Hand-over after the visit to the yard-security start-up

They sell night patrols to warehouses and business parks, and want a wheeled outdoor security patrol robot with cameras on a mast. Pilot customers are waiting for the first units, and after that they expect 50 a year. They will still be changing sensors while robots are in service.

Patrol and terrain
- It patrols at 1.5 m/s for 8 hours on a charge.
- It climbs ramps of 20 degrees and stays parked there with the power off.
- It crosses kerb edges and stones of 50 mm with every wheel on the ground.
- It passes a 700 mm gate at any steering angle, and turns round on a path 1.5 m wide.

Cameras
- Day and night pictures come from at least 1.2 m above the ground, with an endless all-round view, live over the mobile network.
- The whole robot must be able to duck under a 1.5 m barrier.
- The camera head must take a further 0.5 kg of customer's sensor.

People nearby
- It stops within 0.7 m from patrol speed on the level, and at once if it touches somebody.
- An emergency stop is within reach from either side. The stop function is to reach performance level d of ISO 13849.

Weather
- It stays out in rain and gets hosed down: IP55.

Docking
- Their dock exists and won't change. It takes two round pins of 12 mm, one above the other, 406 and 470 mm above the ground, and gives 48 V and 10 A.

Handling and service
- A stranded robot is pushed by hand, or carried by four people, so 100 kg at most.
- One technician with hand tools must be able to change the battery or the whole camera mast in the yard.

## Design

**What the yard asks of each wheel**

I budget 80 kg, but the pieces add up to about 91 kg, an estimate still to be weighed. I size with the higher figure. On a 20 degree ramp, gravity pulls with 91 × 9.81 × sin 20° = 305 N. Six wheels carry 149 N each on average, and I allow three times that for a hard bump.

**Six small wheels, all steered**

Four wheels would be simpler. At the 100 kg limit the ramp then asks 335 N / 4 × 0.0825 m = 6.9 N m of each 165 mm wheel, and a hub motor of this size is rated at 5. With six, the slope asks 4.2 N m at 91 kg.

Skid steering would save six servos. But turning on the spot drags the four corner wheels sideways: 4 × 0.8 × 149 N × 0.3 m = 143 N m. The motors' rated thrust gives 6 × 60.6 N × 0.24 m = 87 N m, and each turn would run on peak torque. So every wheel steers. A turn about the robot's middle needs atan(300/231) = 52 degrees at the corners, and the range is 60 each way. Turning a standing wheel takes about 149 N × 0.8 × 30 mm = 3.6 N m, against the servo's 8.

**Following a kerb without shaking the picture**

Six independent springs would each need 50 mm of travel, and springs that soft let the mast sway. I use a rocker and a bogie on each side, with only short springs at the legs. A 50 mm stone under a middle wheel tips the bogie atan(50/300) = 9.5 degrees one way and, as their pivot rises, the rocker 3.2 degrees the other. That makes 12.7 degrees between them, of the 16 available. Under a front wheel it turns the rocker 6.3 degrees. A cross lever with two rods keeps the body at the mean of both rockers, so the body sees half of that.

The springs take the fast shocks: 10 N/mm, pressed 9.5 mm for 95 N at rest on the middle and rear legs, with 20 mm of travel up and 6 down. Each leg slides on a size 15 profile rail. Peak wheel torque gives 12 / 0.0825 = 145 N at the ground, 235 mm below the carriage. That is 34 N m on a guide rated at 175.

Beams are 10 to 15 mm 6061 plate on 20 mm 42CrMo4 journals, each in two sealed 6004 bearings. With one side's wheels pushing up 446 N, 138 mm outside the cross shaft's shoulder, the 20 mm section sees 61.5 N m / 785 mm³ = 78 MPa. Three times that is still modest for this steel.

The hollow wheel axle is tighter. At three times the load, 447 N × 46 mm on a neck taken as 12 mm round with a 7.5 mm bore gives about 143 MPa. Stainless 303 yields near 240. Sideways at the ground, the same 447 N adds 447 × 82.5 / 144 = 256 MPa and would bend it, so before release it needs a stronger steel or a thicker neck.

**A mast that folds instead of sliding**

A telescopic column is the obvious rival. Its sliding seal would wipe wet grit inwards at every stroke, and it would still need a tilt axis. Two links of 184 and 185 mm need only rotary seals. They hold the lens at 1.33 m. Folded, they bring the antenna tips from 1.54 down to about 1.32 m. Two thin rods make a four-bar that keeps the elbow's housing nearly level.

Shoulder, elbow and tilt share one drive: a frameless motor, a 100:1 strain-wave gear and a holding brake. A planetary gear's play would move the picture at long zoom. The motor gives 0.25 N m × 100 × about 0.65 = 16 N m. Stretched fully backwards, head and added sensor (3.4 kg, estimated) hang about 0.375 m from the shoulder: 12.5 N m. The links add about 4. That is slightly over the rating and well under the 37 N m peak, so the controller holds the head's reach, measured level on ramps too, to 0.30 m: 3.4 × 9.81 × 0.30 + 4 = 14.0 N m. The brake holds 0.4 × 100 = 40 N m, so it takes over for long stops.

Pan runs through 20 and 68 teeth, with a slip ring below the hollow spindle for endless turning.

**Stopping, parking and being pushed**

Each hub has a 5 N m spring-applied brake. Together they hold 30 / 0.0825 = 364 N. A safety controller reads two stop buttons and the bumper's contact edge. It opens two contactors in series and cuts the brakes' supply. A key position, with the start button held, lifts the brakes for pushing. With no power at all, two bars go through holes in the tub.

**Fifty robots, three hundred legs**

This volume doesn't carry injection moulds, and designs will change. Flat and bent parts are laser-cut: 5052 for the tub and deck, 6061 for beams and the mast's link plates, steel for the knuckles. That asks for open bends, with tight holes reamed afterwards. Bearing housings are turned or milled from 6061.

The black covers are vacuum-formed ASA with draft and rounded edges. The rear housing is rotationally moulded HDPE, 4 mm thick, on rubber mounts that absorb its spread in width. The head is printed in PA12, so a new camera needs no new tool.

**Supply, water and cables**

Patrol takes about 205 W, most of it for electronics. A 48 V, 40 Ah pack lies low between the legs.

Head and drives are sealed, and so is the body but for filtered air slots in the deck and a membrane vent. The tub and rear housing drain instead, and hold only units sealed on their own. Hub leads leave through the axle, are clipped to the knuckle and hang in a loop up to a plug at the deck. Mast cables run inside the links, with a coil that pays out as the joints bend.

Motors, servos, dampers, guides, strain-wave gears, sensors and controllers are bought.

**Building and opening it**

The tub is welded first. Hubs and legs are built on the bench, then hung with the rockers and bogies. The front bar, deck, lower cover, pan drive, upper cover, mast and head follow, then the rear housing. The battery goes in last.

Each side sign is the lid of a service window. The mast lifts off after four screws and parts at a blind-mate plug. Four jack screws wind the battery down 140 mm.

**Check against the brief**

- 1.5 m/s: met; 230 rpm gives 2.0 m/s.
- 8 hours: not shown. On the level 1,920 Wh × 0.9 / 205 W = 8.4 h, only 5% over on an estimated draw, and the scanner and stronger brakes asked for below may use up the 216 − 205 = 11 W in hand. The draw has to be measured and a larger pack worked out. Hills and cold are to be tested.
- 20 degree ramp: met for drive within the 12 N m peak, but 4.2 N m, or 4.6 at 100 kg, plus 57 W / 1.5 m/s × 0.0825 m / 6 = 0.5 for rolling makes 4.7 to 5.1 of the rated 5, so the motors' heat on long ramps has to be worked out; missed for parking: the brakes hold 364 N against 305, and a parking brake should hold about twice its load. Before release each hub needs, at the 100 kg limit, 2 × 335 N × 0.0825 m / 6 = 9.2 N m; its room in the hub, and tipping in the harder stop, have to be worked out. Tipping and wet grip are to be tested.
- 50 mm edges: met for wheel travel, with 113 mm under the front bar but only 56 mm under the knuckles, a thin margin. Climbing grip is to be tested.
- 700 mm gate: met, 580 mm over the hubs with wheels straight, about 636 at full lock.
- 1.5 m path: met; the charging pins sweep a 1.3 m circle.
- Cameras: height met at 1.33 m, endless pan met, 1.5 m barrier met at about 1.32 m. The infrared lamp shines straight down, so before release it has to be turned to face where the cameras look. Night pictures, by it and the thermal camera, and the mobile link are to be tested.
- Extra 0.5 kg: met for weight by calculation with the head's reach held to 0.30 m, where 10.0 + 4 = 14.0 of 16 N m leaves room for a heavier head than estimated. Watching and ducking don't need more: both keep the neck within 25 mm of the shoulder, fore and aft. All nine modem ports and 24 of the head's 25 W are taken, so this and later sensors still need a port and a stronger feed.
- Stop in 0.7 m: met by calculation on dry ground. 364 N / 91 kg = 4 m/s², so 0.28 m plus 0.23 m of delay. That needs a grip of 0.41, which is to be tested in the wet. Down slopes over 5 degrees the controller keeps to 0.3 m/s, since at 20 degrees only 59 N is left: even if the robot runs free for the 0.15 s before the brakes bite, and so reaches 0.8 m/s, it stands in 0.08 + 0.50 = 0.58 m.
- Contact stop: missed. Flanks, rear and the other wheels feel nothing; only the front bar does, and at 580 mm it covers both front tyres when they run straight, which a 370 mm bar would leave bare. Even there, 0.2 m/s with the same 0.15 s of delay takes 35 mm, and the edge is 20 thick in all, so it gives less; from 1.5 m/s a touch would take 0.5 m. Before release an outdoor safety scanner must slow the robot to 0.05 m/s ahead of any touch. Astern and turning on the spot, where it can't see, the controller keeps every part of the robot to that speed, so half a turn takes 41 s. On the level a touch then takes 8 mm, and an edge that gives more than that has to run round the whole robot, wheels included. Their fit at kerbs, the dock and the gate, which leaves 32 mm a side at full lock, has to be worked out, as has their share, with the stronger brakes, of the 9 kg and 11 W still free. Down a 20 degree ramp the robot can run free to 0.55 m/s before the brakes bite, and even the stronger ones then stop it only after 0.045 + 0.038 = 0.083 m. How the drives can hold the speed until the brakes bite has to be worked out too.
- Stop buttons: met, one on the roof at the right, one on the left flank.
- Level d: the controller is rated for it; the whole chain is to be assessed.
- IP55: to be tested.
- Dock: met for the pins, 12 mm at 406 and 470 mm. How the 10 A charge controller fills the pack from 48 V, below its full voltage, has to be settled with the maker.
- 100 kg: not shown. The estimated 91 kg is over my own budget, and the scanner, longer edge and stronger brakes come on top; their mass has to be worked out and the whole weighed.
- Pushing and carrying: met, at about 38 N on the level and 23 kg a carrier, but with a flat battery the brakes stay on and it can only be carried.
- Service by one person: met in the layout; handling is to be tested.

At full lock the front tyres stand 28 mm out past the bar, and two sonars watching the wheels' paths can't replace the edge asked for above. The model doesn't have the changes I ask for yet: it still has the 5 N m brakes, the 303 axles, the plain pan pinion, the infrared lamp facing down and a contact edge on the front bar only, and it lacks the scanner. Weak spots still open: the pan gears have 0.2 mm of play at 51 mm radius, or 0.22 degrees, and the pan servo's planetary gear adds its own; both show at full zoom, so the pan needs a sprung split pinion and a tighter gearhead. A sideways kerb strike overloads the axle, and the stronger one needs a test.

design.py (build123d, millimetres) builds the pieces and their assembly, and ends with product, the parts list, where each made piece names the folder of its shop programs. Its other words: bodies: what moves as one, the first standing still; joins: how the copies of a body hold; joints: a tree, each at 0 in the pose drawn; stops: copies that meet at the end of a range; loops: pins that close a linkage; couples: gears, screws, belts and cables; rolls: how it runs on the floor; springs: their two ends; cables: drawn only; order: each copy with the way it comes from, and how far; show: about six seconds of the product at work; along: threaded on before the wire is fixed; bends: pressed aside as the other moves; yearly: how many are made in a year; spec: the ratings, loads, sizes and flows of such a product; drives: what moves each axis; tools: tool points with their payload; unit: two parts of one bought reducer or screw; tolerances: datums, sizes and fits that matter, by piece. Part 1 of 5:

FILE: design.py
"""Six-wheeled security patrol robot: six steered hub motors on sprung legs, rocker-bogie, folding camera mast."""

import math
from collections import defaultdict
from contextlib import contextmanager
from functools import cache

from build123d import *


# ---- Standard parts
PITCH = {3: 0.5, 4: 0.7, 5: 0.8, 6: 1.0, 8: 1.25, 10: 1.5}  # ISO 261
CLEAR = {3: 3.4, 4: 4.5, 5: 5.5, 6: 6.6, 8: 9.0}  # ISO 273 medium
CLINCH = {3: (4.2, 6.3, 1.5), 4: (5.4, 7.9, 2.0), 5: (6.4, 8.7, 2.0), 6: (8.7, 11.0, 4.0)}  # hole, body, height
BEARING = {"685": (5, 11, 5), "6003": (17, 35, 10), "6004": (20, 42, 12), "6804": (20, 32, 7), "6809": (45, 58, 7), "6904": (20, 37, 9), "6907": (35, 55, 10)}
PANEL, PANEL_HOLE, STOP_THREAD, STOP_HOLE = 16, 16.5, 22, 22.5  # panel fittings M16 x 1, stop buttons M22 x 1
LEAD, PRESS, SLIDE, BOND, FLOAT = 0.5, 0.02, 0.02, 0.04, 0.2  # lead-in chamfer, interference, play of a sliding seat, gap for retaining compound, end float of a plain pivot
DOWEL, DOWEL_L, DOWEL_TIGHT, DOWEL_FREE, DOWEL_POSITION = 5, 14, 4.99, 5.1, 0.05  # ISO 8734, its reamed holes, and the zone in which they lie
SIDES = (-1, 1)  # right, left

# ---- Wheels; along the axle from the middle of the tyre, outward positive
TYRE_D, TYRE_W, TYRE_SHOULDER, TREAD_BLOCKS = 165, 84, 27, 30
AXLE_Z, SCRUB = TYRE_D / 2, 9
RIM_D, RIM_IN, RIM_OUT, CAP_D, CAP_OUT = 108, -36, 38, 92, 50
WELL_D, WELL_Z = 102, (-24, 30)  # the rim's well, which the tyre's rib fills
MAGNET_D, MAGNET_HALF, HUB_FLOOR, HUB_PCD = 96, 14, 36, 102
COVER_IN, HUB_BEARING_IN, STATOR_SEAT, STATOR_IN, STATOR_OUT = -42, -35, 22, -19, 17
AXLE_END, AXLE_SHOULDER, AXLE_THREAD, AXLE_FLATS, AXLE_BORE = -64, -46, 14, 12, 7.5
AXLE_KEY, AXLE_KEY_L, AXLE_KEY_Z, AXLE_KEY_FLOOR = 6, 40, 6, 7.5  # DIN 6885 A, through stator and brake
HUB_BRAKE_D, HUB_LEAD_Z, HUB_LEAD_D, BRAKE_LEAD_R = 84, -22.5, 4.5, 17
BRAKE_BORE, BRAKE_DISC_Z, BRAKE_PLATE_D, BRAKE_GAP = 74, (29.2, 32.2), 71, 0.2
LOBES, LOBE_D, LOBE_PCD, LOBE_FLOOR = 6, 20, 65, 42  # the shell's pockets, in which the brake disc's lobes slide
HUB_SPRING_GAP, HUB_LENGTHS, COVER_RECESS = 1.2, 0.05, (46, 86, -37)  # room of the wave spring and the band on the lengths that set it; diameters and floor

# ---- Legs; heights above the floor
LEG_X, LEG_Y, STEER_POSE, STEER_RANGE = (-300, 0, 300), 231, 41, 60
KNUCKLE_T, KNUCKLE_W, KNUCKLE_TOP, KINGPIN_PCD, KINGPIN_FLANGE = 6, 52, 180, 32, 42
HUB_CABLE_D, CLIP_D, CLIP_W, CLIP_T, CLIP_REACH = 7, 10, 9, 1, 11  # DIN 3016 clip for the hub's lead
CLIP_SCREW, CLIP_Z, CLIP_LEAN = 4, 135, 60  # on the knuckle's inboard face; the lead leaves it forward, so far from upright
COLUMN_D, COLUMN_Z, COLUMN_RING_Z, BLOCK_Z, BLOCK_TOP, BLOCK_W, BLOCK_D = 44, 192, 208, 244, 296, 52, 45
BLOCK_SCREW_Z, BLOCK_HOLES, BLOCK_PLUG_Y = 270, (41, 26), 7
KINGPIN_BEARING_Z, KINGPIN_TOP, TANG, STEER_STOP_ANGLE = 244, 262, 6, 105  # the stop pins meet the leg plate 3 degrees past the range
SERVO_W, SERVO_TOP, SERVO_PITCH, SERVO_FLANGE, SERVO_RIBS, GEARHEAD_D, SERVO_PILOT = 42, 348, 33, 5, (308, 316, 332, 340), 32, 33
GUIDE_X, GUIDE_H, CARRIAGE_Z, CARRIAGE_HOLES, RAIL_Z, RAIL_HOLES = -10, 24, 235, (38, 30), (182, 274), (198, 228, 258)  # profile rail, size 15
LEG_PLATE_T, DROOP, BUMP, BUMP_FREE = 6, 6, 20, 12  # the bump rubber takes over for the last 8
DAMPER_X, DAMPER_TOP, DAMPER_FOOT, SPRING_Z, SPRING_FITTED = -82, 296, 148, 168, 108
SPRING_D, SPRING_WIRE, SPRING_COILS = 20, 2.8, 14

# ---- Rocker-bogie
PIVOT_Z, BOGIE_X, BEAM_H, UPRIGHT_W, UPRIGHT_Z = 294, -150, 30, 54, (208, 262)
BOGIE_Z = 220  # low, so that thrust and braking lift no wheel
BOGIE_T, BOGIE_TAIL, ROCKER_T, ARM_T = 10, 42, 12, 15
BEAM_Y = LEG_Y - BLOCK_D / 2 - LEG_PLATE_T - GUIDE_H  # outer face of bogie and front arm
ROCKER_Y = BEAM_Y - ARM_T  # outer face of the rocker
BOGIE_SWING, ROCKER_SWING, STOP_RADIUS, STOP_D, BUFFER_X, BUFFER_D = 16, 8, 45, 18, 120, 20
HUB_D, HUB_L, HUB_FLANGE, HUB_SCREWS, PIVOT_D, CAP_T, PIN_FLANGE, RACE_SHOULDER = 48, 42, 70, 59, 20, 6, 44, 26.5
ARM_SCREWS, ARM_DOWELS = ((100, 292), (150, 292), (194, 292)), ((118, 292), (182, 306))
LEVER_T, LEVER_Z, LINK_Z, BALL_W, ROD_END_L, ROD_THREAD = 5, 190, 272, 12, 27, 10

# ---- Chassis
TUB_REAR, TUB_FRONT, TUB_HALF, BELLY_Z, DECK_Z, SHEET = -293, 250, 105, 168, 356, 3
DECK_TOP, TUB_LIP, DECK_INSET = DECK_Z + SHEET, 23, 7
LINK_X, LINK_Y = TUB_FRONT + 1 + LEVER_T + BALL_W / 2, ROCKER_Y - BALL_W / 2
SHAFT_D, SHAFT_FLANGE, SHAFT_PCD = 25, 62, 50
DECK_SCREWS = [(x, s * (TUB_HALF - 15)) for x in (-255, -20, 205) for s in SIDES]
BATTERY, BATTERY_X = (480, 160, 108), -22
BATTERY_SCREWS = [(BATTERY_X + 200 * a, 55 * s) for a in SIDES for s in SIDES]
BELLY_SCREWS, JACK_SCREWS = ([(BATTERY_X + x, 92 * s) for x in xs for s in SIDES] for xs in ((-208, 208), (-120, 120)))
JACK_L = 150  # still through their nuts with the pack let down 140, and its plug clears the belly at 128
BATTERY_PLUG_X, BATTERY_PLUG_D, BATTERY_PLUG_L, SOCKET_THREAD = -142, 16, 20, 32
LIFT_HOLES, LIFT_D = ((-180, 333), (230, 333)), 21  # for two carrying bars
TUB_PLUGS = ((-194, 311), (197, 311))  # spare threads, plugged by screws
SHELF_Z, SHELF_T, SHELF_HALF, HANGER, HANGER_X, HANGER_Y = 282, 5, 94, 25, 465, 80
SHELF_SCREWS = [(60 * s, z) for s in SIDES for z in (308, 332)]
BAR_TOP, BAR_FOOT, BAR_REAR, BAR_FRONT, BAR_HALF, EDGE_SCREW_Y, EDGE_LEAD_Y = 140, 113, 440, 484, 290, (-260, -140, 140, 260), -110  # as wide as the robot over its hubs, so that it covers both front tyres
BUMPER_SONAR_Z = 180  # a sensor in the front of each hanger
CARRIER_X, CARRIER_Z, CARRIER_H, CARRIER_Y = (-522, -232), 302, 20, 146
CARRIER_BOLTS, CARRIER_SCREWS = (-276, -246), (-474, -408)

# ---- Black body. Sections: height, rear, front, half width, length of the rear and of the front corner cut
COVER_WALL, COVER_RADIUS = 2.5, 6
LOWER_ROWS = ((352, -298, 347.5, 197.5, 44, 88), (494, -291.5, 341, 191, 43, 87), (506, -290, 330, 181, 43, 84))  # 2.6 degrees of draft
UPPER_ROWS = ((509.3, -288, 243, 178, 52, 43), (600, -284, 238, 173, 50, 41), (724, -212, 160, 110, 45, 24))
LOWER_CUTS, UPPER_CUTS = (48, 50), (53, 60)  # angles of the rear and front corner cuts
ROOF_Z, LEDGE_Z = UPPER_ROWS[-1][0], LOWER_ROWS[-1][0]
LEDGE_WINDOW = (-235, 205, 158)
SIGN_X, SIGN_Z, SIGN, SIGN_T = 16, 440, (496, 104), 3
SIDE_WINDOW, GASKET_T, GASKET_W, LIMITER_T, LIMITER_D = (256, 84, 14), 6, 8, 4, 12  # behind each sign
STIFFENER, SILL_END, WELL_NUT_HOLE = (236, 74, 18), 94, 8  # the channel on the sign's back; where the deck's flange under the window ends
SIGN_SCREWS = [(SIGN_X + 154 * a, z) for a in SIDES for z in (403, 474)]
SIGN_END_SCREWS = [(SIGN_X + 229 * a, SIGN_Z) for a in SIDES]
ROOF_SCREWS = ((-105, 684), (70, 684), (-110, 636), (108, 636))
CORNER_SCREW, STATUS_SHIFT, SEAL_WASHER_T = (-6, 636), 14, 1.5  # on the upper cover's rear corners
SONAR_X, SONAR_Z, LAMP_Y, HEADLAMP_Z, FOG_LAMP_Z, TAIL_LAMP_Z, STATUS_Z = (-176, 112), 373, 62, 452, 380, 478, 570
NOSE_X, NOSE_BALL, NOSE_D, CONDUIT_X = 300, (355, 552), 80, 118
LIDAR_X, LIDAR_Z, LIDAR_TILT, LIDAR_D, LIDAR_H = 243, 731, 5, 109, 81
PEDESTAL_SCREWS = [(22 * s, z) for s in SIDES for z in (620, 652)]
PEDESTAL_FLANGE, PEDESTAL_SHELF, PEDESTAL_BOSS = 3, (86, 30, 9), Vector(203, 38, 689)  # width of its foot's rim; reach, width and height of the shelf under the lidar's plug
VENT_Z, VENT, VENT_SCREWS = 672, (84, 84), (66, 66)
ROOF_STOP_AT = (-138, -60)
HARNESS_Z, GROMMET_D, SIDE_STOP_AT = 432, 25, (150, 630)

# ---- White housing, side view
WALL, HOUSE_WALL, HOUSE_HALF, HOUSE_BROW, HOUSE_REAR, HOUSE_FRONT, HOUSE_KNEE = 3, 4, 120, 522, -560, -300, 560
HOUSE_CROWN, HOUSE_CROWN_R = ((-464, 755), (-360, 760), (-318, 733)), (92, 120)
HOUSE_FOOT = ((HOUSE_FRONT, 326), (-358, 326), (-358, 185), (HOUSE_REAR, 229))
RIB_X, RIB_HALF, PIN_Z, PIN_D, PIN_OUT, PIN_FLATS, PIN_COLLAR = -594, 38, (406, 470), 12, 56, 24, 11
PIN_STUD, PIN_PLATE_T, PIN_NUT_T, LUG_T, LUG_BARREL = 30, 6, 6.8, 1, Vector(0, 13, 20)
MOUNT_GAP, MOUNT_HOLE, MOUNT_SLEEVE = 4, 14, 8  # rubber each side of the wall takes up the moulding's spread in width
SPEAKER_AT, SPEAKER_THREAD, TIE_SCREWS, TIE_D = (-400, 698), 40, ((-503, 542), (-342, 542)), 12
HATCH_AT, HATCH = (-413, 420), (142, 150)  # under each pod
POD_DEPTH, POD_WALL, POD_X, POD_Z = 27, 2.8, (-552, -301), (324, 496, 535, 512)
POD_Y, SEAM = HOUSE_HALF + POD_DEPTH + POD_WALL, 0.3
POD_SCREWS = ((-524, 419), (-494, 362), (-331, 364))
SOCKET_AT, BUTTON_AT, KEY_AT, REAR_SONAR = (-477, 467), (-434, 467), (-390, 467), (90, 345)
PLATE_SCREWS = ((-490, 494), (-388, 494), (-498, 436), (-382, 420), (-373, 453))
TRAY_Z, TRAY_X, CHARGER_X = 288, (-487, -369), -428

# ---- Mast
PAN_X, MAST_PLATE_Z, MAST_PLATE_T, POST_D = -10, 705, 4, 20
POSTS = [(PAN_X + 90 * a, 72 * s) for a in SIDES for s in SIDES]
PAN_MODULE, PAN_TEETH, PINION_TEETH, PAN_GEAR_Z, PAN_PCD, PAN_FOOT_Z, PAN_SERVO_PCD = 1.5, 68, 20, 709, 76, 650, 35
PINION_X = PAN_X - PAN_MODULE * (PAN_TEETH + PINION_TEETH) / 2
SLIP_D, SLIP_Z, SLIP_FLANGE_T, SLIP_POST_L, TETHER_L = 38, (580, 638), 2, 40, 15  # slip ring under the spindle
TABLE_D, TABLE_Z, TABLE_T, TABLE_NECK, TABLE_SPIGOT, TABLE_BORE = 196, 727, 10, 96, 28, 22
TABLE_SCREWS = [(21 * a, 36 * s) for a in SIDES for s in SIDES]
SPIGOT_TOP, TABLE_TOP, TABLE_WASHER_T = TABLE_Z + 3, TABLE_Z + TABLE_T, 1
TABLE_DOWELS, GUIDE_HOLE = ((-38, 0), (30, 0)), 5.2  # at two radii: the mast goes on one way only, and they lead its plug on to the socket
MAST_SOCKET_Z, MAST_SOCKET_D, SOCKET_LUG, PLUG_FLANGE = (714, 736), 18, (4, 2), (32, 32, 3)  # its ends, its nose, width and depth of its lugs; the plug's flange
PLUG_CHANNEL = PLUG_FLANGE[1] + 0.4, PLUG_FLANGE[2] + 0.2  # under the foot: it holds the plug, and drains fore and aft
CORD, CORD_ROOM, CORD_GROOVE = 1.5, 1.2, 2  # O-rings, and depth and width of their grooves
FOOT_POCKET, FOOT_POCKET_D, FOOT_SLOT = Vector(-13, 0, -40), 52, Vector(-36, 0, -84)  # cable way and drain, from the shoulder
FOOT_SCREWS, FOOT_THREAD = [(x, 23 * s) for x in (-15, 43) for s in SIDES], 13
LOWER_L, LOWER_LEAN, UPPER_L, UPPER_LEAN, PLATE_T, BAR, LID_T = 184, 22, 185, 14, 5, 12, 1.5
SHOULDER = Vector(24, 0, 821)
ELBOW = SHOULDER + Vector(0, 0, LOWER_L).rotate(Axis.Y, -LOWER_LEAN)
NECK = ELBOW + Vector(0, 0, UPPER_L).rotate(Axis.Y, UPPER_LEAN)
UPPER_Y = 31  # inner faces of the side plates
LOWER_Y = UPPER_Y + PLATE_T + 1 + FLOAT
LOWER_OUTLINE = ((20, -28), (40, -4), (40, 30), (30, 186), (12, 208), (-14, 208), (-31, 188), (-34, -5), (-18, -28))  # across and along the link
LOWER_BARS, LOWER_LID, LOWER_PLUGS = (62, 122), (44, 138), ((13, 166), (3, 156), (-24, 130), (-15, 52))  # spare threads, plugged by screws
UPPER_KNEE, UPPER_BEND, UPPER_DEPTH, UPPER_BACK = (-68, 80), 32.5, 62, 147  # the rear corner, from the elbow
UPPER_REAR_BARS, UPPER_FRONT_BAR, UPPER_LID = (18, 84), 45, 96
FOOT_LUG, ELBOW_LUG, LUG_HALF, LUG_GAP = Vector(-59, 0, -20), Vector(-44, 0, -36), 14, 12
CLEAT, CLEAT_WAYS = (18, LUG_GAP + 1, 14), {"head": 6, "tilt": 13}  # from the floor of the elbow's fork
COIL_D, COIL_PITCH, COIL_TURNS, COIL_START = 46, 66, 1.5, {"head": 1.5, "tilt": 7.5}  # the service coil in the upper link, and where each cable's begins along its back
NECK_PAD, NECK_SCREWS, NECK_PLUGS = 51, [(x, 19 * s) for x in (-1, 24) for s in SIDES], ((54, 32), (54, 4))

# ---- Joint drive of shoulder, elbow and neck; along the axis from the output face
JOINT_D, JOINT_L, JOINT_BORE, STUB_D, BUSH_D, OUTPUT_PCD, RATIO = 68, 61, 60, 12, 14, 32, 100
FLANGE_L, CUP_PCD, CUP_BORE, CUP_PILOT_L, SPLINE_Z, SPLINE_T, SPLINE_PCD = 11, 21, 14, 2, 19, 5, 54  # strain-wave set, size 17
MOTOR_Z, STATOR_D, ROTOR_BORE, JOINT_CAP_Z, CAP_SCREW_Z, CAP_SCREW_ANGLES = (29, 42), 54, 14, 52, 56, (-45, -5, 70)
WALL_RIM, WALL_TOP, SEAL_D, SEAL_BORE, WAVE_GAP = 2, 28, 22, 16, 0.5  # the wall between gear and motor; room of the wave spring
SHAFT_PROUD = 0.3  # the motor shaft's ends, beyond their bearings
DRIVER_Z, LEAD_IN_Z, SOCKET_ANGLE, PLUG_END = (43, 44.6), 47.5, 20, 44  # the plug comes in radially
CODE_RING_D, CODE_RING_Z, DRIVER_PCD, FLAT, JOINT_NECK = 32, (42.8, 44.4), 45, 0.5, 49.4
JOINT_BRAKE_D, JOINT_BRAKE_Z, BRAKE_PCD, CAP_BOSS_D = 38, (45.2, 56), 30, 15  # the brake lies in a recess of the cap, round the rear bearing's boss
JOINT_DISC_D, JOINT_DISC_Z, SQUARE, SQUARE_END = 34, (46.5, 48), 12, 49.5  # its disc passes over the rear bearing, and slides on the shaft's square

# ---- Head; from the neck's axis
HEAD_ROWS = ((89, -100, 122, 58, 18, 14), (128, -138, 138, 74, 32, 20), (186, -138, 138, 74, 32, 20))
CHIN_ROWS = ((NECK_PAD, -90, 46, 40, 14, 10), (100, -98, 52, 46, 14, 10))
HOOD_ROWS = ((-188, 38, 265), (-140, 66, 264), (-95, 76, 262), (-30, 77, 260), (25, 77, 255), (85, 76, 236), (122, 73, 216), (144, 58, 203))  # x, half width, top
HEAD_SEAM, HOOD_SCREWS = HEAD_ROWS[-1][0], ((-45, 177), (62, 177))
EAR_AT, EAR_R, EAR_Y, ANTENNA_AT, ANTENNA_L, ANTENNA_LEAN = (-100, 152), 42, 92, (-123, 82), 188, 3
LENS_Z, ZOOM_Y, THERMAL_Y, WINDOW_D, THERMAL_WINDOW_D, CAMERA_TRAY_Z = 157, -20, 32, 50, 30, 125
CAMERA_TRAY_T, HEAT_PAD, HEAT_PAD_X = 4, (42, 26, 3.5), 12  # tray and pad lead the heat of modem and cameras to the neck's housing
CHEEK_SLOTS, TAIL_RIBS, BULLET_BANDS = [(58, z) for z in (140, 150, 160)], (-30, 0, 30), (30, 50)
BULLET_X, BULLET_SEAT, CHIN_LAMP_X, HEAD_CABLE_X, BULLET_CABLE_X = -22, 263, 88, -48, -118

# ---- Electrics on the deck
GROMMETS = [(x, y * s) for s in SIDES for x, y in ((-208, 125), (62, 125), (290, 108))]
DRIVERS = [(x, 125 * s) for s in SIDES for x in (-128, -22, 190)]
FUSE_AT, CHOPPER_AT, CONTACTORS, CONVERTER_AT, SAFETY_AT, COMPUTER_AT, FAN_AT = (30, -166), (30, 166), ((-243, -50), (-162, -50)), (-182, 55), (-226, 0), (172, 0), (298, 0)
PRECHARGE_AT, CONTROL_FUSE_AT = (-64, -166), (-70, 166)
AIR_WAYS, AIR_SLOTS, AIR_FILTER, PLENUM_H = (FAN_AT, (-252, -130), (-252, 130)), (7, 7, 44, 4), (52, 52, 5), 14  # the inlet, and two outlets that are drains too; count, pitch, length and width of their slots
POWER_BOARD, POWER_BOARD_AT, BOARD_Z, BOARD_T = (200, 116), (-15, 0), DECK_Z + 12, 1.6
POWER_PLUGS = {"inlet": (-86, 0), "chopper": (-36, 24), "brakes": (90, -24), "bus": (90, 14), **{f"wheel {3 * (s > 0) + k + 1}": (58 * k - 50, 46 * s) for s in SIDES for k in range(3)},
               **{name: (32 * k - 48, 0) for k, name in enumerate(("pan", "tilt", "elbow", "shoulder"))}}
SAFETY_PLUGS = {name: (15 * k - 37.5, 12 * s) for s, row in zip(SIDES, (("contactor 1", "start", "key", "contactor 2", "precharge", "brakes"), ("supply", "inhibit", "roof stop", "side stop", "edge", "status")))
                for k, name in enumerate(row)}
HUB_PLUG_D, HUB_PLUG_END, HUB_SOCKET_TOP = 11.5, -38, 12  # from the deck's top
LEG_WAYS = {"hub": (-5, -2, HUB_PLUG_D), "servo": (6.5, -3, 5)}  # place and diameter of each way through a grommet
HUB_LOOP_TOP, CLIP_RUN = 230, 25  # the hub's lead hangs straight down to here, and leaves its clip straight for so far
HUB_LOOPS = (((-165, 135, 150), (-170, 210, 150)), ((115, 120, 195), (105, 180, 150)), ((335, 75, 195), (340, 130, 150)))  # corners of the slack in the rear, middle and front hub's lead
AXLE_LOOP = ((0, 82, AXLE_Z), (-24, 82, 113), (-35, 48, 127.5))  # its corners from the axle's end up to the clip: forward and inboard of the kingpin, and height
BUMPER_WAYS = {"edge": (2, 7.5, 4), "right sonar": (7.5, 3.5, 3), "left sonar": (-3.5, 8, 3)}
HARNESS_WAYS = {"charge": (0, 0, 7), **{name: (8 * math.cos(math.radians(40 * k)), 8 * math.sin(math.radians(40 * k)), 3) for k, name in enumerate(
    ("left sonar", "left speaker", "right speaker", "enable", "key", "start", "right sonar", "inhibit", "charger"))}}
SPINDLE_WAYS = {"shoulder": (5, 3, 4), "elbow": (0, 3.5, 4), "tilt": (-5, 3.5, 4), "head": (-2, -2.5, 6)}
DRIVER, CONVERTER, COMPUTER, CHARGER, SAFETY_UNIT = (84, 46, 28), (90, 50, 30), (130, 150, 56), (110, 190, 60), (94, 50, 45)
FUSE, CHOPPER, PRECHARGE, CONTACTOR, FAN, EAR, EAR_T = (60, 30, 26), (90, 30, 26), (70, 30, 26), (56, 40, 52), (60, 60, PLENUM_H + 25), 10, 3


# ======== Modelling helpers
UP, DOWN = (Align.CENTER, Align.CENTER, Align.MIN), (Align.CENTER, Align.CENTER, Align.MAX)
X, Y, Z = Vector(1, 0, 0), Vector(0, 1, 0), Vector(0, 0, 1)
CUT = Mode.SUBTRACT


def bearing_seat(size):
    """Bore of the shaft's ring, diameter of the housing's seat, width."""
    bore, d, width = BEARING[size]
    return bore, d - (PRESS if d > 20 else PRESS / 2), width


def at(point, way=Z, across=None):
    """A place whose Z points along way."""
    return Location(Plane(Vector(point), x_dir=across, z_dir=way))


def ring(d, count, z=0, start=0):
    return [Pos(Vector(d / 2, 0, z).rotate(Axis.Z, start + 360 * k / count)) for k in range(count)]


def radial(angle, r, z):
    return at(Vector(r, 0, z).rotate(Axis.Z, angle), X.rotate(Axis.Z, angle))


def corners(length, width):
    return [(a * length / 2, b * width / 2) for a in SIDES for b in SIDES]


def block(x, y, z, mode=Mode.ADD):
    with Locations((sum(x) / 2, sum(y) / 2, sum(z) / 2)):
        Box(abs(x[1] - x[0]), abs(y[1] - y[0]), abs(z[1] - z[0]), mode=mode)


def disc(d, z0, z1, mode=Mode.ADD):
    with Locations((0, 0, min(z0, z1))):
        Cylinder(d / 2, abs(z1 - z0), align=UP, mode=mode)


def holes(places, d, depth):
    """Holes from each place down its Z."""
    with Locations(*places):
        Cylinder(d / 2, depth, align=DOWN, mode=CUT)


def tapped(places, d, depth):
    """Blind threads, drilled three pitches deeper."""
    holes(places, d, depth)
    holes(places, round(d - PITCH[d], 1), depth + 3 * PITCH[d])


def reamed(places, depth, d=DOWEL_TIGHT):
    """Blind seats for dowels, over the drill's point."""
    holes(places, d, depth)
    with Locations(*[below(p, depth) for p in places]):
        Cone(0, (pilot := round(d - 0.3, 1)) / 2, 0.3 * pilot, align=DOWN, mode=CUT)


def countersunk(places, d, depth):
    """For ISO 10642 heads."""
    holes(places, CLEAR[d], depth)
    with Locations(*places):
        Cone(d / 2, 1.12 * d, 0.62 * d, align=DOWN, mode=CUT)


def lead_in(places, d):
    with Locations(*places):
        Cone(d / 2 - LEAD, d / 2 + LEAD, 2 * LEAD, align=DOWN, mode=CUT)


def section(start, outside, inside=(), lead=LEAD):
    """Half section of a turned piece: steps of (diameter, where it ends) from start, the edges chamfered."""
    def run(steps):
        return [Vector(d / 2, z) for (d, end), begin in zip(steps, [start] + [e for _, e in steps]) for z in (begin, end)]
    loop, points = run(outside) + run(inside or [(0, outside[-1][1])])[::-1], []
    for before, p, after in zip(loop[-1:] + loop, loop, loop[1:] + loop[:1]):
        a, b = before - p, after - p
        edge = lead and p.X > 0 and b.cross(a).Z > 0 and min(a.length, b.length) > 2.2 * lead
        points += [p + a.normalized() * lead, p + b.normalized() * lead] if edge else [p]
    with BuildSketch(Plane.XZ) as half:
        Polygon(*points, align=None)
    return half.sketch


def outline(plane, points, radius=0):
    """A closed outline with rounded corners."""
    area = sum(a[0] * b[1] - a[1] * b[0] for a, b in zip(points, [*points[1:], points[0]]))
    with BuildSketch(plane) as shape:
        Polygon(*(points if area > 0 else points[::-1]), align=None)
        if radius:
            fillet(shape.vertices(), radius)
    return shape.sketch


def strip(plane, points, t, r):
    """Section of bent sheet: one face runs through the points, the metal lies to its left, r is the inside radius."""
    face = [Vector(p) for p in points]
    left = [Z.cross(b - a).normalized() for a, b in zip(face, face[1:])]
    back = [p + (a + b) * (t / (1 + a.dot(b))) for p, a, b in zip(face, left[:1] + left, left + left[-1:])]
    with BuildSketch(plane) as shape:
        Polygon(*face, *back[::-1], align=None)
        for k in range(1, len(face) - 1):
            inner, outer = (back[k], face[k]) if left[k - 1].cross(left[k]).Z > 0 else (face[k], back[k])
            fillet(shape.vertices().sort_by_distance(inner)[0], r)
            fillet(shape.vertices().sort_by_distance(outer)[0], r + t)
    return shape.sketch


def octagon(row, angles=(45, 45), inset=0):
    """Plan of a body with cut corners at one row, drawn in by inset."""
    z, rear, front, half, *cuts = row
    a, b = (cut - inset * (1 - math.tan(math.radians(angle / 2))) for cut, angle in zip(cuts, angles))
    ya, yb = (half - inset - cut * math.tan(math.radians(angle)) for cut, angle in zip((a, b), angles))
    side = [(rear + inset, ya), (rear + inset + a, half - inset), (front - inset - b, half - inset), (front - inset, yb)]
    return outline(Plane.XY.offset(z), side + [(x, -y) for x, y in side[::-1]])


def on_cover(rows, angles, face, along, z, side=1):
    """A place on the outside of a black cover, its Z pointing out and its X level."""
    low, high = next((a, b) for a, b in zip(rows, rows[1:]) if a[0] <= z <= b[0])

    def point(row):
        h, rear, front, half, *cuts = row
        corner, cheek = ((x, side * (half - cut / 2 * math.tan(math.radians(angle)))) for x, cut, angle in zip((rear + cuts[0] / 2, front - cuts[1] / 2), cuts, angles))
        return Vector(*{"flank": (along, side * half), "front": (front, along), "rear": (rear, along), "corner": corner, "cheek": cheek}[face], h)
    level = X.rotate(Axis.Z, side * {"flank": 0, "corner": angles[0], "cheek": -angles[1], "rear": 90, "front": -90}[face]) * -side
    rise = point(high) - point(low)
    return at(point(low) + rise * ((z - low[0]) / rise.Z), level.cross(rise), level)


def on_lower(*where):
    return on_cover(LOWER_ROWS, LOWER_CUTS, *where)


def on_upper(*where):
    return on_cover(UPPER_ROWS, UPPER_CUTS, *where)


def way_of(place):
    return Plane(place).z_dir


def below(place, depth):
    return place * Pos(0, 0, -depth)


def behind(place, depth):
    """The same spot on the far face of a wall, looking the other way."""
    return place * Pos(0, 0, -depth) * Rot(180, 0, 0)


def teeth(module, count, backlash=0.1):
    """Involute gear outline, 20 degrees, with a tooth on +X."""
    pitch, alpha = module * count / 2, math.radians(20)
    base, root, tip = pitch * math.cos(alpha), pitch - 1.25 * module, pitch + module
    involute = lambda r: math.tan(a := math.acos(min(base / r, 1))) - a
    half = lambda r: math.degrees((math.pi * module - 2 * backlash) / (4 * pitch) + involute(pitch) - involute(r))
    first = max(base, root)
    radii = [root] * (first > root) + [first + (tip - first) * k / 4 for k in range(5)]
    flank = [(r, -half(r)) for r in radii] + [(r, half(r)) for r in radii[::-1]]
    with BuildSketch() as gear:
        Polygon(*[Vector(r, 0).rotate(Axis.Z, a + 360 * k / count) for k in range(count) for r, a in flank], align=None)
    return gear.sketch


# ======== Standard parts, to their sizes
def make_screw(kind, d, length):
    key = {3: 2, 4: 2.5, 5: 3, 6: 4, 8: 5}.get(d)
    with BuildPart() as screw:
        if kind == "ISO4762":
            head, key, top = {3: 5.5, 4: 7, 5: 8.5, 6: 10, 8: 13}[d], {3: 2.5, 4: 3, 5: 4, 6: 5, 8: 6}[d], d
            revolve(section(-length, [(d, 0), (head, top)], lead=0.1 * d))
        elif kind == "ISO10642":
            top = 0
            revolve(outline(Plane.XZ, [(0, -length), (0.4 * d, -length), (d / 2, 0.1 * d - length), (d / 2, -0.62 * d), (1.12 * d, 0), (0, 0)]))
        else:  # button and pan heads
            head, top, tip = (1.75 if d > 5 else 1.9) * d, (0.55 if key else 0.8) * d, 0.1 * d if key else 0.4 * d
            revolve(outline(Plane.XZ, [(0, -length), (d / 2 - tip, -length), (d / 2, (1 if key else 2) * tip - length), (d / 2, 0), (head / 2, 0), (head / 2, 0.2 * top), (0.38 * head, 0.7 * top), (0.22 * head, top), (0, top)]))
        with BuildSketch(Plane.XY.offset(top)):
            if key:
                RegularPolygon(key / 2, 6, major_radius=False)
            else:
                Rectangle(0.75 * d, 0.2 * d)
                Rectangle(0.2 * d, 0.75 * d)
        extrude(amount=-0.4 * d, mode=CUT)
    return screw.part


def make_bolt(d, length):
    """ISO 4017, threaded to the head."""
    with BuildPart() as bolt:
        revolve(section(-length, [(d, 0)]))
        with BuildSketch():
            RegularPolygon(5 * d / 6, 6, major_radius=False)
        extrude(amount=2 * d / 3)
    return bolt.part


def make_dowel():
    with BuildPart() as dowel:
        revolve(section(0, [(DOWEL, DOWEL_L)], lead=0.3))
    return dowel.part


def make_nut(d, flats, height, collar=0):
    with BuildPart() as nut:
        with BuildSketch():
            RegularPolygon(flats / 2, 6, major_radius=False)
        extrude(amount=height)
        if collar:
            disc(0.93 * flats, height, height + collar)
        disc(d, 0, height + collar, CUT)
    return nut.part


def make_sleeve(bore, d, z0, z1, lead=0):
    """Plain rings: spacers, inserts, seals, magnets."""
    with BuildPart() as sleeve:
        revolve(section(z0, [(d, z1)], [(bore, z1)], lead))
    return sleeve.part


def make_flatted_ring(bore, d, z0, z1):
    with BuildPart() as hub:
        add(make_sleeve(bore, d, z0, z1))
        block((bore / 2 - FLAT, bore / 2), (-bore / 2, bore / 2), (z0, z1))
    return hub.part


def make_circlip(groove, d, z0, z1):
    with BuildPart() as clip:
        add(make_sleeve(groove, d, z0, z1))
        block((0, d), (-1.5, 1.5), (z0, z1), CUT)
        holes([((groove + d) / 4 - 0.4, 3.2 * s, z1) for s in SIDES], 1.6, z1 - z0)
    return clip.part


def make_clinch_nut(d):
    shank, body, height = CLINCH[d]
    with BuildPart() as nut:
        revolve(section(-0.9, [(shank, 0), (body, height)], [(d, height)], 0))
    return nut.part


def make_bearing_ring(size, outer):
    bore, d, width = BEARING[size]
    race, play, ball = bore + 0.32 * (d - bore), 0.1 * outer, min(1, (d - bore) / 12)
    with BuildPart() as part:
        add(make_sleeve(race + 2 * play, d, 0, width, 0.3) if outer else make_sleeve(bore, race, 0, width, 0.3))
        if size in ("685", "6003", "6904"):
            add(make_sleeve(race - ball, race + 2 * (ball + play), width / 2 - ball - play, width / 2 + ball + play), mode=CUT if outer else Mode.ADD)
    return part.part


def make_bush():
    with BuildPart() as bush:
        revolve(section(-PLATE_T, [(BUSH_D + 2 * PRESS, 0), (20, 1)], [(STUB_D + 0.06, 1)], 0))
    return bush.part


def make_o_ring(bore, cord):
    with BuildPart() as seal:
        Torus((bore + cord) / 2, cord / 2)
    return seal.part


def make_cable_seal(start, steps, ways):
    """Slit rubber that closes round each of its cables and grips it; the slit is left out"""
    with BuildPart() as seal:
        revolve(section(start, steps, lead=0))
        for x, y, d in ways:
            holes([(x, y, steps[-1][1])], d, steps[-1][1] - start)
    return seal.part


def make_grommet(ways, wall=SHEET):
    return make_cable_seal(-wall - 2, [(GROMMET_D + 4, -wall), (GROMMET_D + 1, 0), (GROMMET_D + 4, 2)], ways)


def make_shoulder_screw(d, thread, shoulder):
    with BuildPart() as screw:
        revolve(section(-thread, [(d, 0), (STUB_D, shoulder), (18, shoulder + d)], lead=0.3))
        with BuildSketch(Plane.XY.offset(shoulder + d)):
            RegularPolygon(3, 6, major_radius=False)
        extrude(amount=-4, mode=CUT)
    return screw.part


def make_buffer(d, length):
    """Rubber buffer on an M5 stud."""
    with BuildPart() as buffer:
        revolve(section(-8, [(5, 0), (d, length)], lead=0))
    return buffer.part


def make_rod_end():
    with BuildPart() as eye:
        disc(17, -3, 3)
        with Locations(at((ROD_END_L, 0, 0), X)):
            Cylinder(4.5, ROD_END_L - 10, align=DOWN)
        block((6, 11), (-3.5, 3.5), (-3, 3))
        Sphere(5.55, mode=CUT)
        holes([at((ROD_END_L, 0, 0), X)], 5, ROD_THREAD + 3)
    return eye.part


def make_rod_ball():
    with BuildPart() as ball:
        Sphere(5.5)
        disc(7.5, -BALL_W / 2, BALL_W / 2)
        disc(5.1, -BALL_W / 2, BALL_W / 2, CUT)
    return ball.part


def make_tie_rod(centres):
    """From the middle of one rod end to that of the other, along Z."""
    with BuildPart() as rod:
        revolve(section(ROD_END_L - ROD_THREAD, [(5, ROD_END_L), (8, centres - ROD_END_L), (5, centres - ROD_END_L + ROD_THREAD)]))
        for z in (ROD_END_L - 2, centres - ROD_END_L):
            revolve(section(z, [(6, z + 2)], [(3.8, z + 2)], 0), mode=CUT)  # thread relief
    return rod.part


# ======== Hub motor
def make_tyre():
    """Stretched over the rim's outer flange; its rib then lies between both flanges."""
    with BuildPart() as tyre:
        revolve(section(-TYRE_W / 2, [(TYRE_D, TYRE_W / 2)], [(RIM_D, WELL_Z[0]), (WELL_D, WELL_Z[1]), (RIM_D, TYRE_W / 2)], 0))
        fillet(tyre.edges().filter_by(GeomType.CIRCLE).group_by(SortBy.RADIUS)[-1], TYRE_SHOULDER)
        for s in SIDES:
            revolve(section(8 * s - 1.2, [(TYRE_D + 2, 8 * s + 1.2)], [(TYRE_D - 4, 8 * s + 1.2)], 0), mode=CUT)
            with Locations(*[Rot(0, 0, 360 * (k + s / 4) / TREAD_BLOCKS) * Pos(TYRE_D / 2 - 3.5, 0, 30 * s) * Rot(0, -32 * s, 0) for k in range(TREAD_BLOCKS)]):
                Box(10, 3, 36, mode=CUT)
    return tyre.part


def make_hub_shell():
    _, seat, width = bearing_seat("6003")
    with BuildPart() as shell:
        revolve(section(RIM_IN, [(RIM_D, RIM_OUT), (CAP_D, CAP_OUT - 2), (CAP_D - 22, CAP_OUT)],
                        [(MAGNET_D, MAGNET_HALF), (MAGNET_D - 4, BRAKE_DISC_Z[0] - 1), (BRAKE_BORE, HUB_FLOOR), (seat, HUB_FLOOR + width), (30, HUB_FLOOR + width + 1), (0, CAP_OUT)], 0.7))
        revolve(section(WELL_Z[0], [(RIM_D + 1, WELL_Z[1])], [(WELL_D, WELL_Z[1])], 0), mode=CUT)
        with Locations(*ring(LOBE_PCD, LOBES)):
            disc(LOBE_D, MAGNET_HALF, LOBE_FLOOR, CUT)
        tapped([behind(p, 0) for p in ring(HUB_PCD, 4, RIM_IN, 45)], 3, 7)
    return shell.part


def make_hub_cover():
    seat, boss = bearing_seat("6904")[1], STATOR_IN - 6
    with BuildPart() as cover:
        revolve(section(COVER_IN, [(RIM_D - 0.2, RIM_IN), (MAGNET_D - 0.05, RIM_IN + 6), (44, boss)], [(30, HUB_BEARING_IN), (seat, boss)]))
        revolve(section(RIM_IN + 2, [(MAGNET_D, RIM_IN + 4)], [(MAGNET_D - 2.4, RIM_IN + 4)], 0), mode=CUT)  # O-ring groove
        revolve(section(COVER_RECESS[2], [(COVER_RECESS[1], boss)], [(COVER_RECESS[0], boss)], 0), mode=CUT)
        holes(ring(HUB_PCD, 4, RIM_IN, 45), CLEAR[3], RIM_IN - COVER_IN)
    return cover.part


def make_axle_key():
    with BuildPart() as key:
        with BuildSketch(Plane.YZ.offset(AXLE_KEY_FLOOR)):
            with Locations((0, AXLE_KEY_Z)):
                SlotOverall(AXLE_KEY_L, AXLE_KEY, rotation=90)
        extrude(amount=AXLE_KEY)
    return key.part


def hub_keyway():
    block((0, AXLE_KEY_FLOOR + AXLE_KEY + 0.3), (-AXLE_KEY / 2 - 0.02, AXLE_KEY / 2 + 0.02), (STATOR_IN, HUB_FLOOR), CUT)


def make_axle():
    """The near bearing locates the wheel; the far one slides on its journal, and a wave spring takes up the play of both."""
    (near, _, near_width), (far, _, far_width) = BEARING["6904"], BEARING["6003"]
    end = HUB_FLOOR + far_width
    with BuildPart() as axle:
        revolve(section(AXLE_END, [(AXLE_THREAD, AXLE_SHOULDER), (near, HUB_BEARING_IN + near_width), (25, STATOR_IN), (STATOR_SEAT - BOND, HUB_FLOOR - HUB_SPRING_GAP), (far - SLIDE, end)], [(AXLE_BORE, STATOR_IN + 6), (0, end)]))
        for s in SIDES:
            block((s * AXLE_FLATS / 2, s * AXLE_THREAD), (-AXLE_THREAD, AXLE_THREAD), (AXLE_END, AXLE_SHOULDER), CUT)
        add(make_axle_key(), mode=CUT)
        holes([at((0, 13, HUB_LEAD_Z), Y)], HUB_LEAD_D, 26)  # the phases come out on one side, the other leads opposite
    return axle.part


def make_hub_stator():
    with BuildPart() as stator:
        revolve(section(STATOR_IN, [(78, 1 - MAGNET_HALF), (MAGNET_D - 11, MAGNET_HALF - 1), (78, STATOR_OUT)], [(STATOR_SEAT, STATOR_OUT)]))
        with PolarLocations(41, 27):
            Box(4, 2, 2 * MAGNET_HALF - 2, mode=CUT)
        holes([(0, BRAKE_LEAD_R, STATOR_OUT)], 5, STATOR_OUT - STATOR_IN)
        hub_keyway()
    return stator.part


def make_hub_brake():
    """Coil body with its armature, sleeve and counter-plate: the springs clamp the disc on both faces, and load no bearing."""
    low, high = BRAKE_DISC_Z
    with BuildPart() as brake:
        revolve(section(STATOR_OUT, [(HUB_BRAKE_D, low - 2), (BRAKE_PLATE_D, low - BRAKE_GAP), (34, high + BRAKE_GAP), (BRAKE_PLATE_D, HUB_FLOOR - 1)], [(STATOR_SEAT, HUB_FLOOR - 1)], 0))
        hub_keyway()
    return brake.part


def make_hub_brake_disc():
    """Floats in the shell, which carries it round by its lobes."""
    with BuildPart() as rotor:
        disc(BRAKE_BORE - 2 * BRAKE_GAP, *BRAKE_DISC_Z)
        with Locations(*ring(LOBE_PCD, LOBES)):
            disc(LOBE_D - 2 * BRAKE_GAP, *BRAKE_DISC_Z)
        disc(40, *BRAKE_DISC_Z, CUT)
    return rotor.part


def make_hub_socket():
    with BuildPart() as socket:
        revolve(section(-9, [(HUB_PLUG_D, HUB_SOCKET_TOP)], [(8, 1), (0, HUB_SOCKET_TOP)]))
    return socket.part


def make_hub_plug():
    """Slim enough to pass the knuckle's hole and the axle's nut."""
    with BuildPart() as plug:
        revolve(section(HUB_PLUG_END, [(9, HUB_PLUG_END + 8), (HUB_PLUG_D, -9), (8, 0.5)]))
    return plug.part


# ======== Leg
CLIP_SEAT = at((0, KNUCKLE_T - AXLE_SHOULDER - SCRUB, CLIP_Z), Y, Z)


def make_knuckle():
    inner = -AXLE_SHOULDER - SCRUB
    with BuildPart() as knuckle:
        extrude(strip(Plane.YZ, [(inner + KNUCKLE_T, AXLE_Z), (inner + KNUCKLE_T, KNUCKLE_TOP), (0, KNUCKLE_TOP)], KNUCKLE_T, 8), KNUCKLE_W / 2, both=True)
        with Locations(Pos(0, 0, KNUCKLE_TOP) * Rot(0, 0, 180)):
            Cylinder(KNUCKLE_W / 2, KNUCKLE_T, 180, align=(Align.CENTER, Align.MIN, Align.MAX))
        with Locations(at((0, inner, AXLE_Z), Y)):
            Cylinder(KNUCKLE_W / 2, KNUCKLE_T, align=UP)
        with BuildSketch(Plane.XZ.offset(-inner)):
            with Locations((0, AXLE_Z)):
                Circle(AXLE_THREAD / 2 + 0.15)
                Rectangle(AXLE_FLATS + 0.3, 2 * AXLE_THREAD, mode=Mode.INTERSECT)
        extrude(amount=-KNUCKLE_T, mode=CUT)
        holes([(0, 0, KNUCKLE_TOP)], 12.1, KNUCKLE_T)
        holes(ring(KINGPIN_PCD, 4, KNUCKLE_TOP, 45), CLEAR[5], KNUCKLE_T)
        holes([CLIP_SEAT], CLIP_SCREW, KNUCKLE_T)
    return knuckle.part


def make_lead_clip():
    """P-clip, with its screw at the origin and the lead along Y; band and lining as one"""
    eye = at((CLIP_REACH, 0, CLIP_D / 2), Y)
    with BuildPart() as clip:
        disc(CLIP_W, 0, CLIP_T)
        block((0, CLIP_REACH), (-CLIP_W / 2, CLIP_W / 2), (0, CLIP_T))
        with Locations(eye):
            Cylinder(CLIP_D / 2, CLIP_W)
            Cylinder(HUB_CABLE_D / 2, CLIP_W, mode=CUT)
        holes([(0, 0, CLIP_T)], CLEAR[CLIP_SCREW], CLIP_T)
    return clip.part


STEER_STOPS = [radial(90 + s * STEER_STOP_ANGLE, KINGPIN_FLANGE / 2, KNUCKLE_TOP + 4) for s in SIDES]
BLOCK_SCREWS = [(x, BLOCK_SCREW_Z + z) for x, z in corners(*BLOCK_HOLES)]
BLOCK_DOWELS = [(s * BLOCK_HOLES[0] / 2, BLOCK_SCREW_Z) for s in SIDES]
BLOCK_PLUGS = [at((-BLOCK_W / 2, s * BLOCK_PLUG_Y, BLOCK_SCREW_Z), -X) for s in SIDES]
DOWEL_DEPTH = DOWEL_L - LEG_PLATE_T


def make_kingpin():
    bore, _, width = BEARING["6804"]
    groove = KINGPIN_BEARING_Z + width
    with BuildPart() as kingpin:
        revolve(section(KNUCKLE_TOP - 4, [(12, KNUCKLE_TOP), (KINGPIN_FLANGE, KNUCKLE_TOP + 8), (24.5, COLUMN_Z), (bore, KINGPIN_TOP)]))
        revolve(section(groove, [(bore + 1, groove + 1.3)], [(19, groove + 1.3)], 0), mode=CUT)  # DIN 471
        block((-bore, bore), (-TANG / 2 - 0.03, TANG / 2 + 0.03), (KINGPIN_TOP - 7, KINGPIN_TOP), CUT)
        holes(ring(KINGPIN_PCD, 4, KNUCKLE_TOP + 8, 45), 5, 8)
        reamed(STEER_STOPS, DOWEL_L / 2)
    return kingpin.part


def make_steering_housing():
    """Either broad face takes the leg plate, so that one housing serves both sides."""
    (_, low_seat, low_width), (_, seat, width) = bearing_seat("6904"), bearing_seat("6804")
    with BuildPart() as housing:
        with BuildSketch(Plane.XY.offset(BLOCK_Z)):
            RectangleRounded(BLOCK_W, BLOCK_D, 1)
        extrude(amount=BLOCK_TOP - BLOCK_Z)
        disc(COLUMN_D, COLUMN_Z, BLOCK_Z)
        revolve(section(COLUMN_RING_Z, [(COLUMN_D + 1, COLUMN_RING_Z + 2)], [(COLUMN_D - 1.5, COLUMN_RING_Z + 2)], 0), mode=CUT)
        disc(seat - 4, COLUMN_Z, BLOCK_TOP, CUT)
        disc(low_seat, COLUMN_Z, COLUMN_Z + low_width, CUT)
        disc(seat, KINGPIN_BEARING_Z, BLOCK_TOP, CUT)
        disc(SERVO_PILOT, KINGPIN_BEARING_Z + width + LEAD, BLOCK_TOP, CUT)  # the bearing drops freely to its seat
        for place, d in ((Pos(0, 0, BLOCK_TOP), SERVO_PILOT), (Pos(0, 0, KINGPIN_BEARING_Z + width + LEAD), SERVO_PILOT - 2 * LEAD), (at((0, 0, COLUMN_Z), -Z), low_seat)):
            lead_in([place], d)
        tapped([(x, y, BLOCK_TOP) for x, y in corners(SERVO_PITCH, SERVO_PITCH)], 3, 7)
        holes([at((x, -BLOCK_D / 2, z), -Y) for x, z in BLOCK_SCREWS], CLEAR[5], BLOCK_D)
        reamed([at((x, s * BLOCK_D / 2, z), Y * s) for x, z in BLOCK_DOWELS for s in SIDES], DOWEL_DEPTH)
        tapped(BLOCK_PLUGS, 4, 6)
    return housing.part


SERVO_PLUG = Vector(SERVO_W / 2, 0, SERVO_TOP - 24)


def make_steering_servo():
    with BuildPart() as servo:
        revolve(section(KINGPIN_TOP + 2, [(GEARHEAD_D, BLOCK_TOP - 4), (SERVO_PILOT - 0.04, BLOCK_TOP)], lead=0))
        with BuildSketch(Plane.XY.offset(BLOCK_TOP)):
            RectangleRounded(SERVO_W, SERVO_W, 2)
        extrude(amount=SERVO_TOP - BLOCK_TOP)
        chamfer(servo.edges().group_by(Axis.Z)[-1], 1)
        for x, y in corners(SERVO_PITCH - 7, SERVO_PITCH - 7):
            block((x, 2 * x), (y, 2 * y), (BLOCK_TOP + SERVO_FLANGE, SERVO_TOP), CUT)
        holes([(x, y, BLOCK_TOP + SERVO_FLANGE) for x, y in corners(SERVO_PITCH, SERVO_PITCH)], CLEAR[3], SERVO_FLANGE)
        for z in SERVO_RIBS:
            with BuildSketch(Plane.XY.offset(z)):
                Rectangle(SERVO_W + 2, SERVO_W + 2)
                Rectangle(SERVO_W - 2, SERVO_W - 2, mode=CUT)
            extrude(amount=2, mode=CUT)
        disc(12.1, KINGPIN_TOP, KINGPIN_TOP + 14, CUT)
        holes([at(SERVO_PLUG, X)], 9, 4)
    return servo.part


def make_steering_output():
    with BuildPart() as shaft:
        disc(12, KINGPIN_TOP - 6.5, KINGPIN_TOP + 13.9)
        for s in SIDES:
            block((-7, 7), (s * TANG / 2, s * 7), (KINGPIN_TOP - 7, KINGPIN_TOP + 0.5), CUT)
    return shaft.part


def make_leg_rail():
    """Its foot lies on the leg plate at y = 0, and it stands toward -y."""
    with BuildPart() as rail:
        block((-7.5, 7.5), (-12.5, 0), RAIL_Z)
        for s in SIDES:
            block((6 * s, 8 * s), (-9.5, -6.5), RAIL_Z, CUT)
        holes([at((0, 0, z), Y) for z in RAIL_HOLES], 5, 8)
    return rail.part


CARRIAGE_SCREWS = [(x, CARRIAGE_Z + z) for x, z in corners(*CARRIAGE_HOLES)]


def make_leg_carriage():
    with BuildPart() as carriage:
        block((-16, 16), (1 - GUIDE_H, -3), (CARRIAGE_Z - 32, CARRIAGE_Z + 32))
        block((-23.5, 23.5), (-GUIDE_H, 11 - GUIDE_H), (CARRIAGE_Z - 24, CARRIAGE_Z + 24))
        block((-7.55, 7.55), (-12.55, -9.45), RAIL_Z, CUT)
        block((-6.05, 6.05), (-9.45, -6.55), RAIL_Z, CUT)
        block((-7.55, 7.55), (-6.55, 0), RAIL_Z, CUT)
        holes([at((x, -GUIDE_H, z), -Y) for x, z in CARRIAGE_SCREWS], 5, 11)
    return carriage.part

def make_leg_plate_right():
    """Side view; countersunk screws set the rail true, and its lower edge is the steering's stop."""
    half, top, low, foot = BLOCK_W / 2 + 2, BLOCK_TOP - 4, RAIL_Z[0], DAMPER_FOOT
    with BuildPart() as plate:
        extrude(outline(Plane.XY, [(half - 5, low), (half - 5, BLOCK_Z - 8), (half, BLOCK_Z + 4), (half, top), (-half, top), (-half - 6, 262), (DAMPER_X + 9, 222), (DAMPER_X + 6, foot + 24), (DAMPER_X - 10, foot + 9),
                                   (DAMPER_X - 10, foot - 10), (DAMPER_X + 10, foot - 10), (DAMPER_X + 29, foot + 18), (DAMPER_X + 30, low)], 3), LEG_PLATE_T)
        extrude(outline(Plane.XY, [(-22, low + 14), (-22, 244), (-52, 216), (-52, low + 14)], 5), LEG_PLATE_T, mode=CUT)
        holes([(x, z, LEG_PLATE_T) for x, z in BLOCK_SCREWS], 5, LEG_PLATE_T)
        holes([(x, z, LEG_PLATE_T) for x, z in BLOCK_DOWELS], DOWEL_FREE, LEG_PLATE_T)
        countersunk([(GUIDE_X, z, LEG_PLATE_T) for z in RAIL_HOLES], 5, LEG_PLATE_T)
        holes([(DAMPER_X, foot, LEG_PLATE_T)], 6, LEG_PLATE_T)
    return plate.part


def make_leg_plate_left():
    return mirror(make_leg_plate_right(), Plane.XY.offset(LEG_PLATE_T / 2))


PISTON_Z, DAMPER_ROD_D, EYE_HALF = 222, 6, 5
GLAND_Z, SPRING_BOSS_Z = PISTON_Z - DROOP - 9, SPRING_Z + 5


def damper_eye(z, way):
    with Locations(at((0, 0, z), way)):
        disc(14, -EYE_HALF, GUIDE_H / 2)
        disc(6.2, -EYE_HALF, GUIDE_H / 2, CUT)


def make_damper_body():
    with BuildPart() as body:
        revolve(section(GLAND_Z, [(13, SPRING_Z + SPRING_FITTED), (SPRING_D + 1, SPRING_Z + SPRING_FITTED + 4), (8, DAMPER_TOP)],
                        [(DAMPER_ROD_D + 0.1, PISTON_Z - DROOP - 3), (10.1, PISTON_Z + BUMP + 3), (0, DAMPER_TOP)], 0))
        damper_eye(DAMPER_TOP, Y)
    return body.part


def make_damper_rod():
    with BuildPart() as rod:
        revolve(section(DAMPER_FOOT, [(8, SPRING_Z - 4), (SPRING_D + 1, SPRING_Z), (13, SPRING_BOSS_Z), (DAMPER_ROD_D, PISTON_Z - 3), (10, PISTON_Z + 3)], lead=0))
        damper_eye(DAMPER_FOOT, -Y)
    return rod.part


def make_damper_spring():
    with BuildPart() as spring:
        with BuildLine(mode=Mode.PRIVATE):
            coil = Helix(SPRING_FITTED / SPRING_COILS, SPRING_FITTED, (SPRING_D - SPRING_WIRE) / 2)
        with BuildSketch(Plane(coil @ 0, z_dir=coil % 0)):
            Circle(SPRING_WIRE / 2)
        sweep(path=coil, is_frenet=True)
        disc(SPRING_D + 2, 0, SPRING_FITTED, Mode.INTERSECT)  # ground ends
    return spring.part


# ======== Rocker-bogie. The beams are drawn in side view: X forward, Y up, Z through the plate.
BEAM_LOW, BEAM_HIGH = PIVOT_Z - BEAM_H / 2, PIVOT_Z + BEAM_H / 2
BOGIE_STOP = (BOGIE_X, BOGIE_Z + STOP_RADIUS)


def leg_holes(leg, t):
    holes([(leg + GUIDE_X + x, z, t) for x, z in CARRIAGE_SCREWS], CLEAR[5], t)
    holes([(leg + DAMPER_X, DAMPER_TOP, t)], 6, t)


def make_bogie():
    """Its top dips behind the rear leg, and so clears the body with rocker and bogie both at their stops."""
    (rear, mid), ear, half, (low, high) = (x + GUIDE_X for x in LEG_X[:2]), LEG_X[0] + DAMPER_X - BOGIE_TAIL, UPRIGHT_W / 2, UPRIGHT_Z
    with BuildPart() as bogie:
        extrude(outline(Plane.XY, [(ear, high + 8), (rear - half - 8, high + 8), (rear - half, low), (rear + half, low), (BOGIE_X, BOGIE_Z - 26), (mid - half, low), (mid + half, low), (mid + half, high),
                                   (mid - 48, BEAM_HIGH), (BOGIE_X - 55, BEAM_HIGH), (rear + 2, high), (rear - 24, BEAM_HIGH), (ear + 34, BEAM_HIGH), (ear + 22, DAMPER_TOP + 4), (ear, DAMPER_TOP + 4)], 6), BOGIE_T)
        for window in ([(rear + half + 8, low + 19), (BOGIE_X - 36, low + 11), (BOGIE_X - 36, BEAM_HIGH - 20), (BOGIE_X - 52, BEAM_HIGH - 20), (rear + half + 8, high - 6)],
                       [(BOGIE_X + 36, low + 11), (mid - half - 8, low + 19), (mid - half - 8, high + 8), (mid - 56, BEAM_LOW), (BOGIE_X + 36, BEAM_LOW)]):
            extrude(outline(Plane.XY, window, 8), BOGIE_T, mode=CUT)
        with BuildSketch(Plane((BOGIE_X, BOGIE_Z, 0))):
            with BuildLine(mode=Mode.PRIVATE) as swing:
                CenterArc((0, 0), STOP_RADIUS, 90.4 - BOGIE_SWING, 2 * BOGIE_SWING - 0.8)
            SlotArc(swing.wire(), STOP_D + 0.6)
        extrude(amount=BOGIE_T, mode=CUT)
        holes([(BOGIE_X, BOGIE_Z, BOGIE_T)], PIVOT_D, BOGIE_T)
        for x in LEG_X[:2]:
            leg_holes(x, BOGIE_T)
    return bogie.part


def make_rocker():
    centres = ((BOGIE_X, BOGIE_Z), (0, PIVOT_Z))
    pivots = [Pos(x, z, ROCKER_T) for x, z in centres]
    with BuildPart() as rocker:
        with BuildSketch():
            add(outline(Plane.XY, [(BOGIE_X - 22, BOGIE_Z), (BOGIE_X + 20, BOGIE_Z), (-70, BEAM_LOW - 12), (0, BEAM_LOW - 6), (208, BEAM_LOW), (208, BEAM_HIGH + 8), (170, BEAM_HIGH + 8), (145, BEAM_HIGH),
                                   (-80, BEAM_HIGH), (BOGIE_X - 14, BOGIE_STOP[1] + 12)], 4))
            with Locations(*centres):
                Circle(HUB_FLANGE / 2 + 1)
        extrude(amount=ROCKER_T)
        holes(pivots, HUB_D, ROCKER_T)
        holes([p * q for p in pivots for q in ring(HUB_SCREWS, 4, 0, 45)], 5, ROCKER_T)
        for spots, d in (([BOGIE_STOP], 10), (ARM_SCREWS, 8), (ARM_DOWELS, DOWEL_TIGHT)):
            holes([(x, z, ROCKER_T) for x, z in spots], d, ROCKER_T)
    return rocker.part


def make_front_arm():
    front, half, (low, high), heel = LEG_X[2] + GUIDE_X, UPRIGHT_W / 2, UPRIGHT_Z, ARM_SCREWS[0][0] - 14
    with BuildPart() as arm:
        extrude(outline(Plane.XY, [(heel, BEAM_LOW), (205, BEAM_LOW - 2), (front - half, 240), (front - half, low), (front + half, low), (front + half, high),
                                   (205, BEAM_HIGH + 12), (175, BEAM_HIGH + 12), (145, BEAM_HIGH - 3), (heel, BEAM_HIGH - 3)], 5), ARM_T)
        leg_holes(LEG_X[2], ARM_T)
        for spots, d in ((ARM_SCREWS, CLEAR[8]), (ARM_DOWELS, DOWEL_FREE), ([(LINK_X, LINK_Z)], 5)):
            holes([(x, z, ARM_T) for x, z in spots], d, ARM_T)
    return arm.part


PIVOT_BEARINGS = (0, 24)  # from the hub's inner end


def make_pivot_hub():
    _, seat, width = bearing_seat("6004")
    face = HUB_L - ROCKER_T
    with BuildPart() as hub:
        revolve(section(0, [(HUB_D, face - 6), (HUB_FLANGE, face), (HUB_D - 0.04, HUB_L)], [(seat, width), (seat - 5, PIVOT_BEARINGS[1]), (seat, HUB_L)]))
        holes(ring(HUB_SCREWS, 4, face, 45), CLEAR[5], 6)
    return hub.part


def make_pivot_spacer():
    return make_sleeve(PIVOT_D + 0.2, 26, BEARING["6004"][2], PIVOT_BEARINGS[1], LEAD)


def make_pivot_cap():
    with BuildPart() as cap:
        revolve(section(0, [(RACE_SHOULDER, CAP_T)]))
        countersunk([(0, 0, CAP_T)], 8, CAP_T)
    return cap.part


PIVOT_SPAN = PIVOT_BEARINGS[1] + BEARING["6004"][2]
HUB_Y = ROCKER_Y - HUB_L
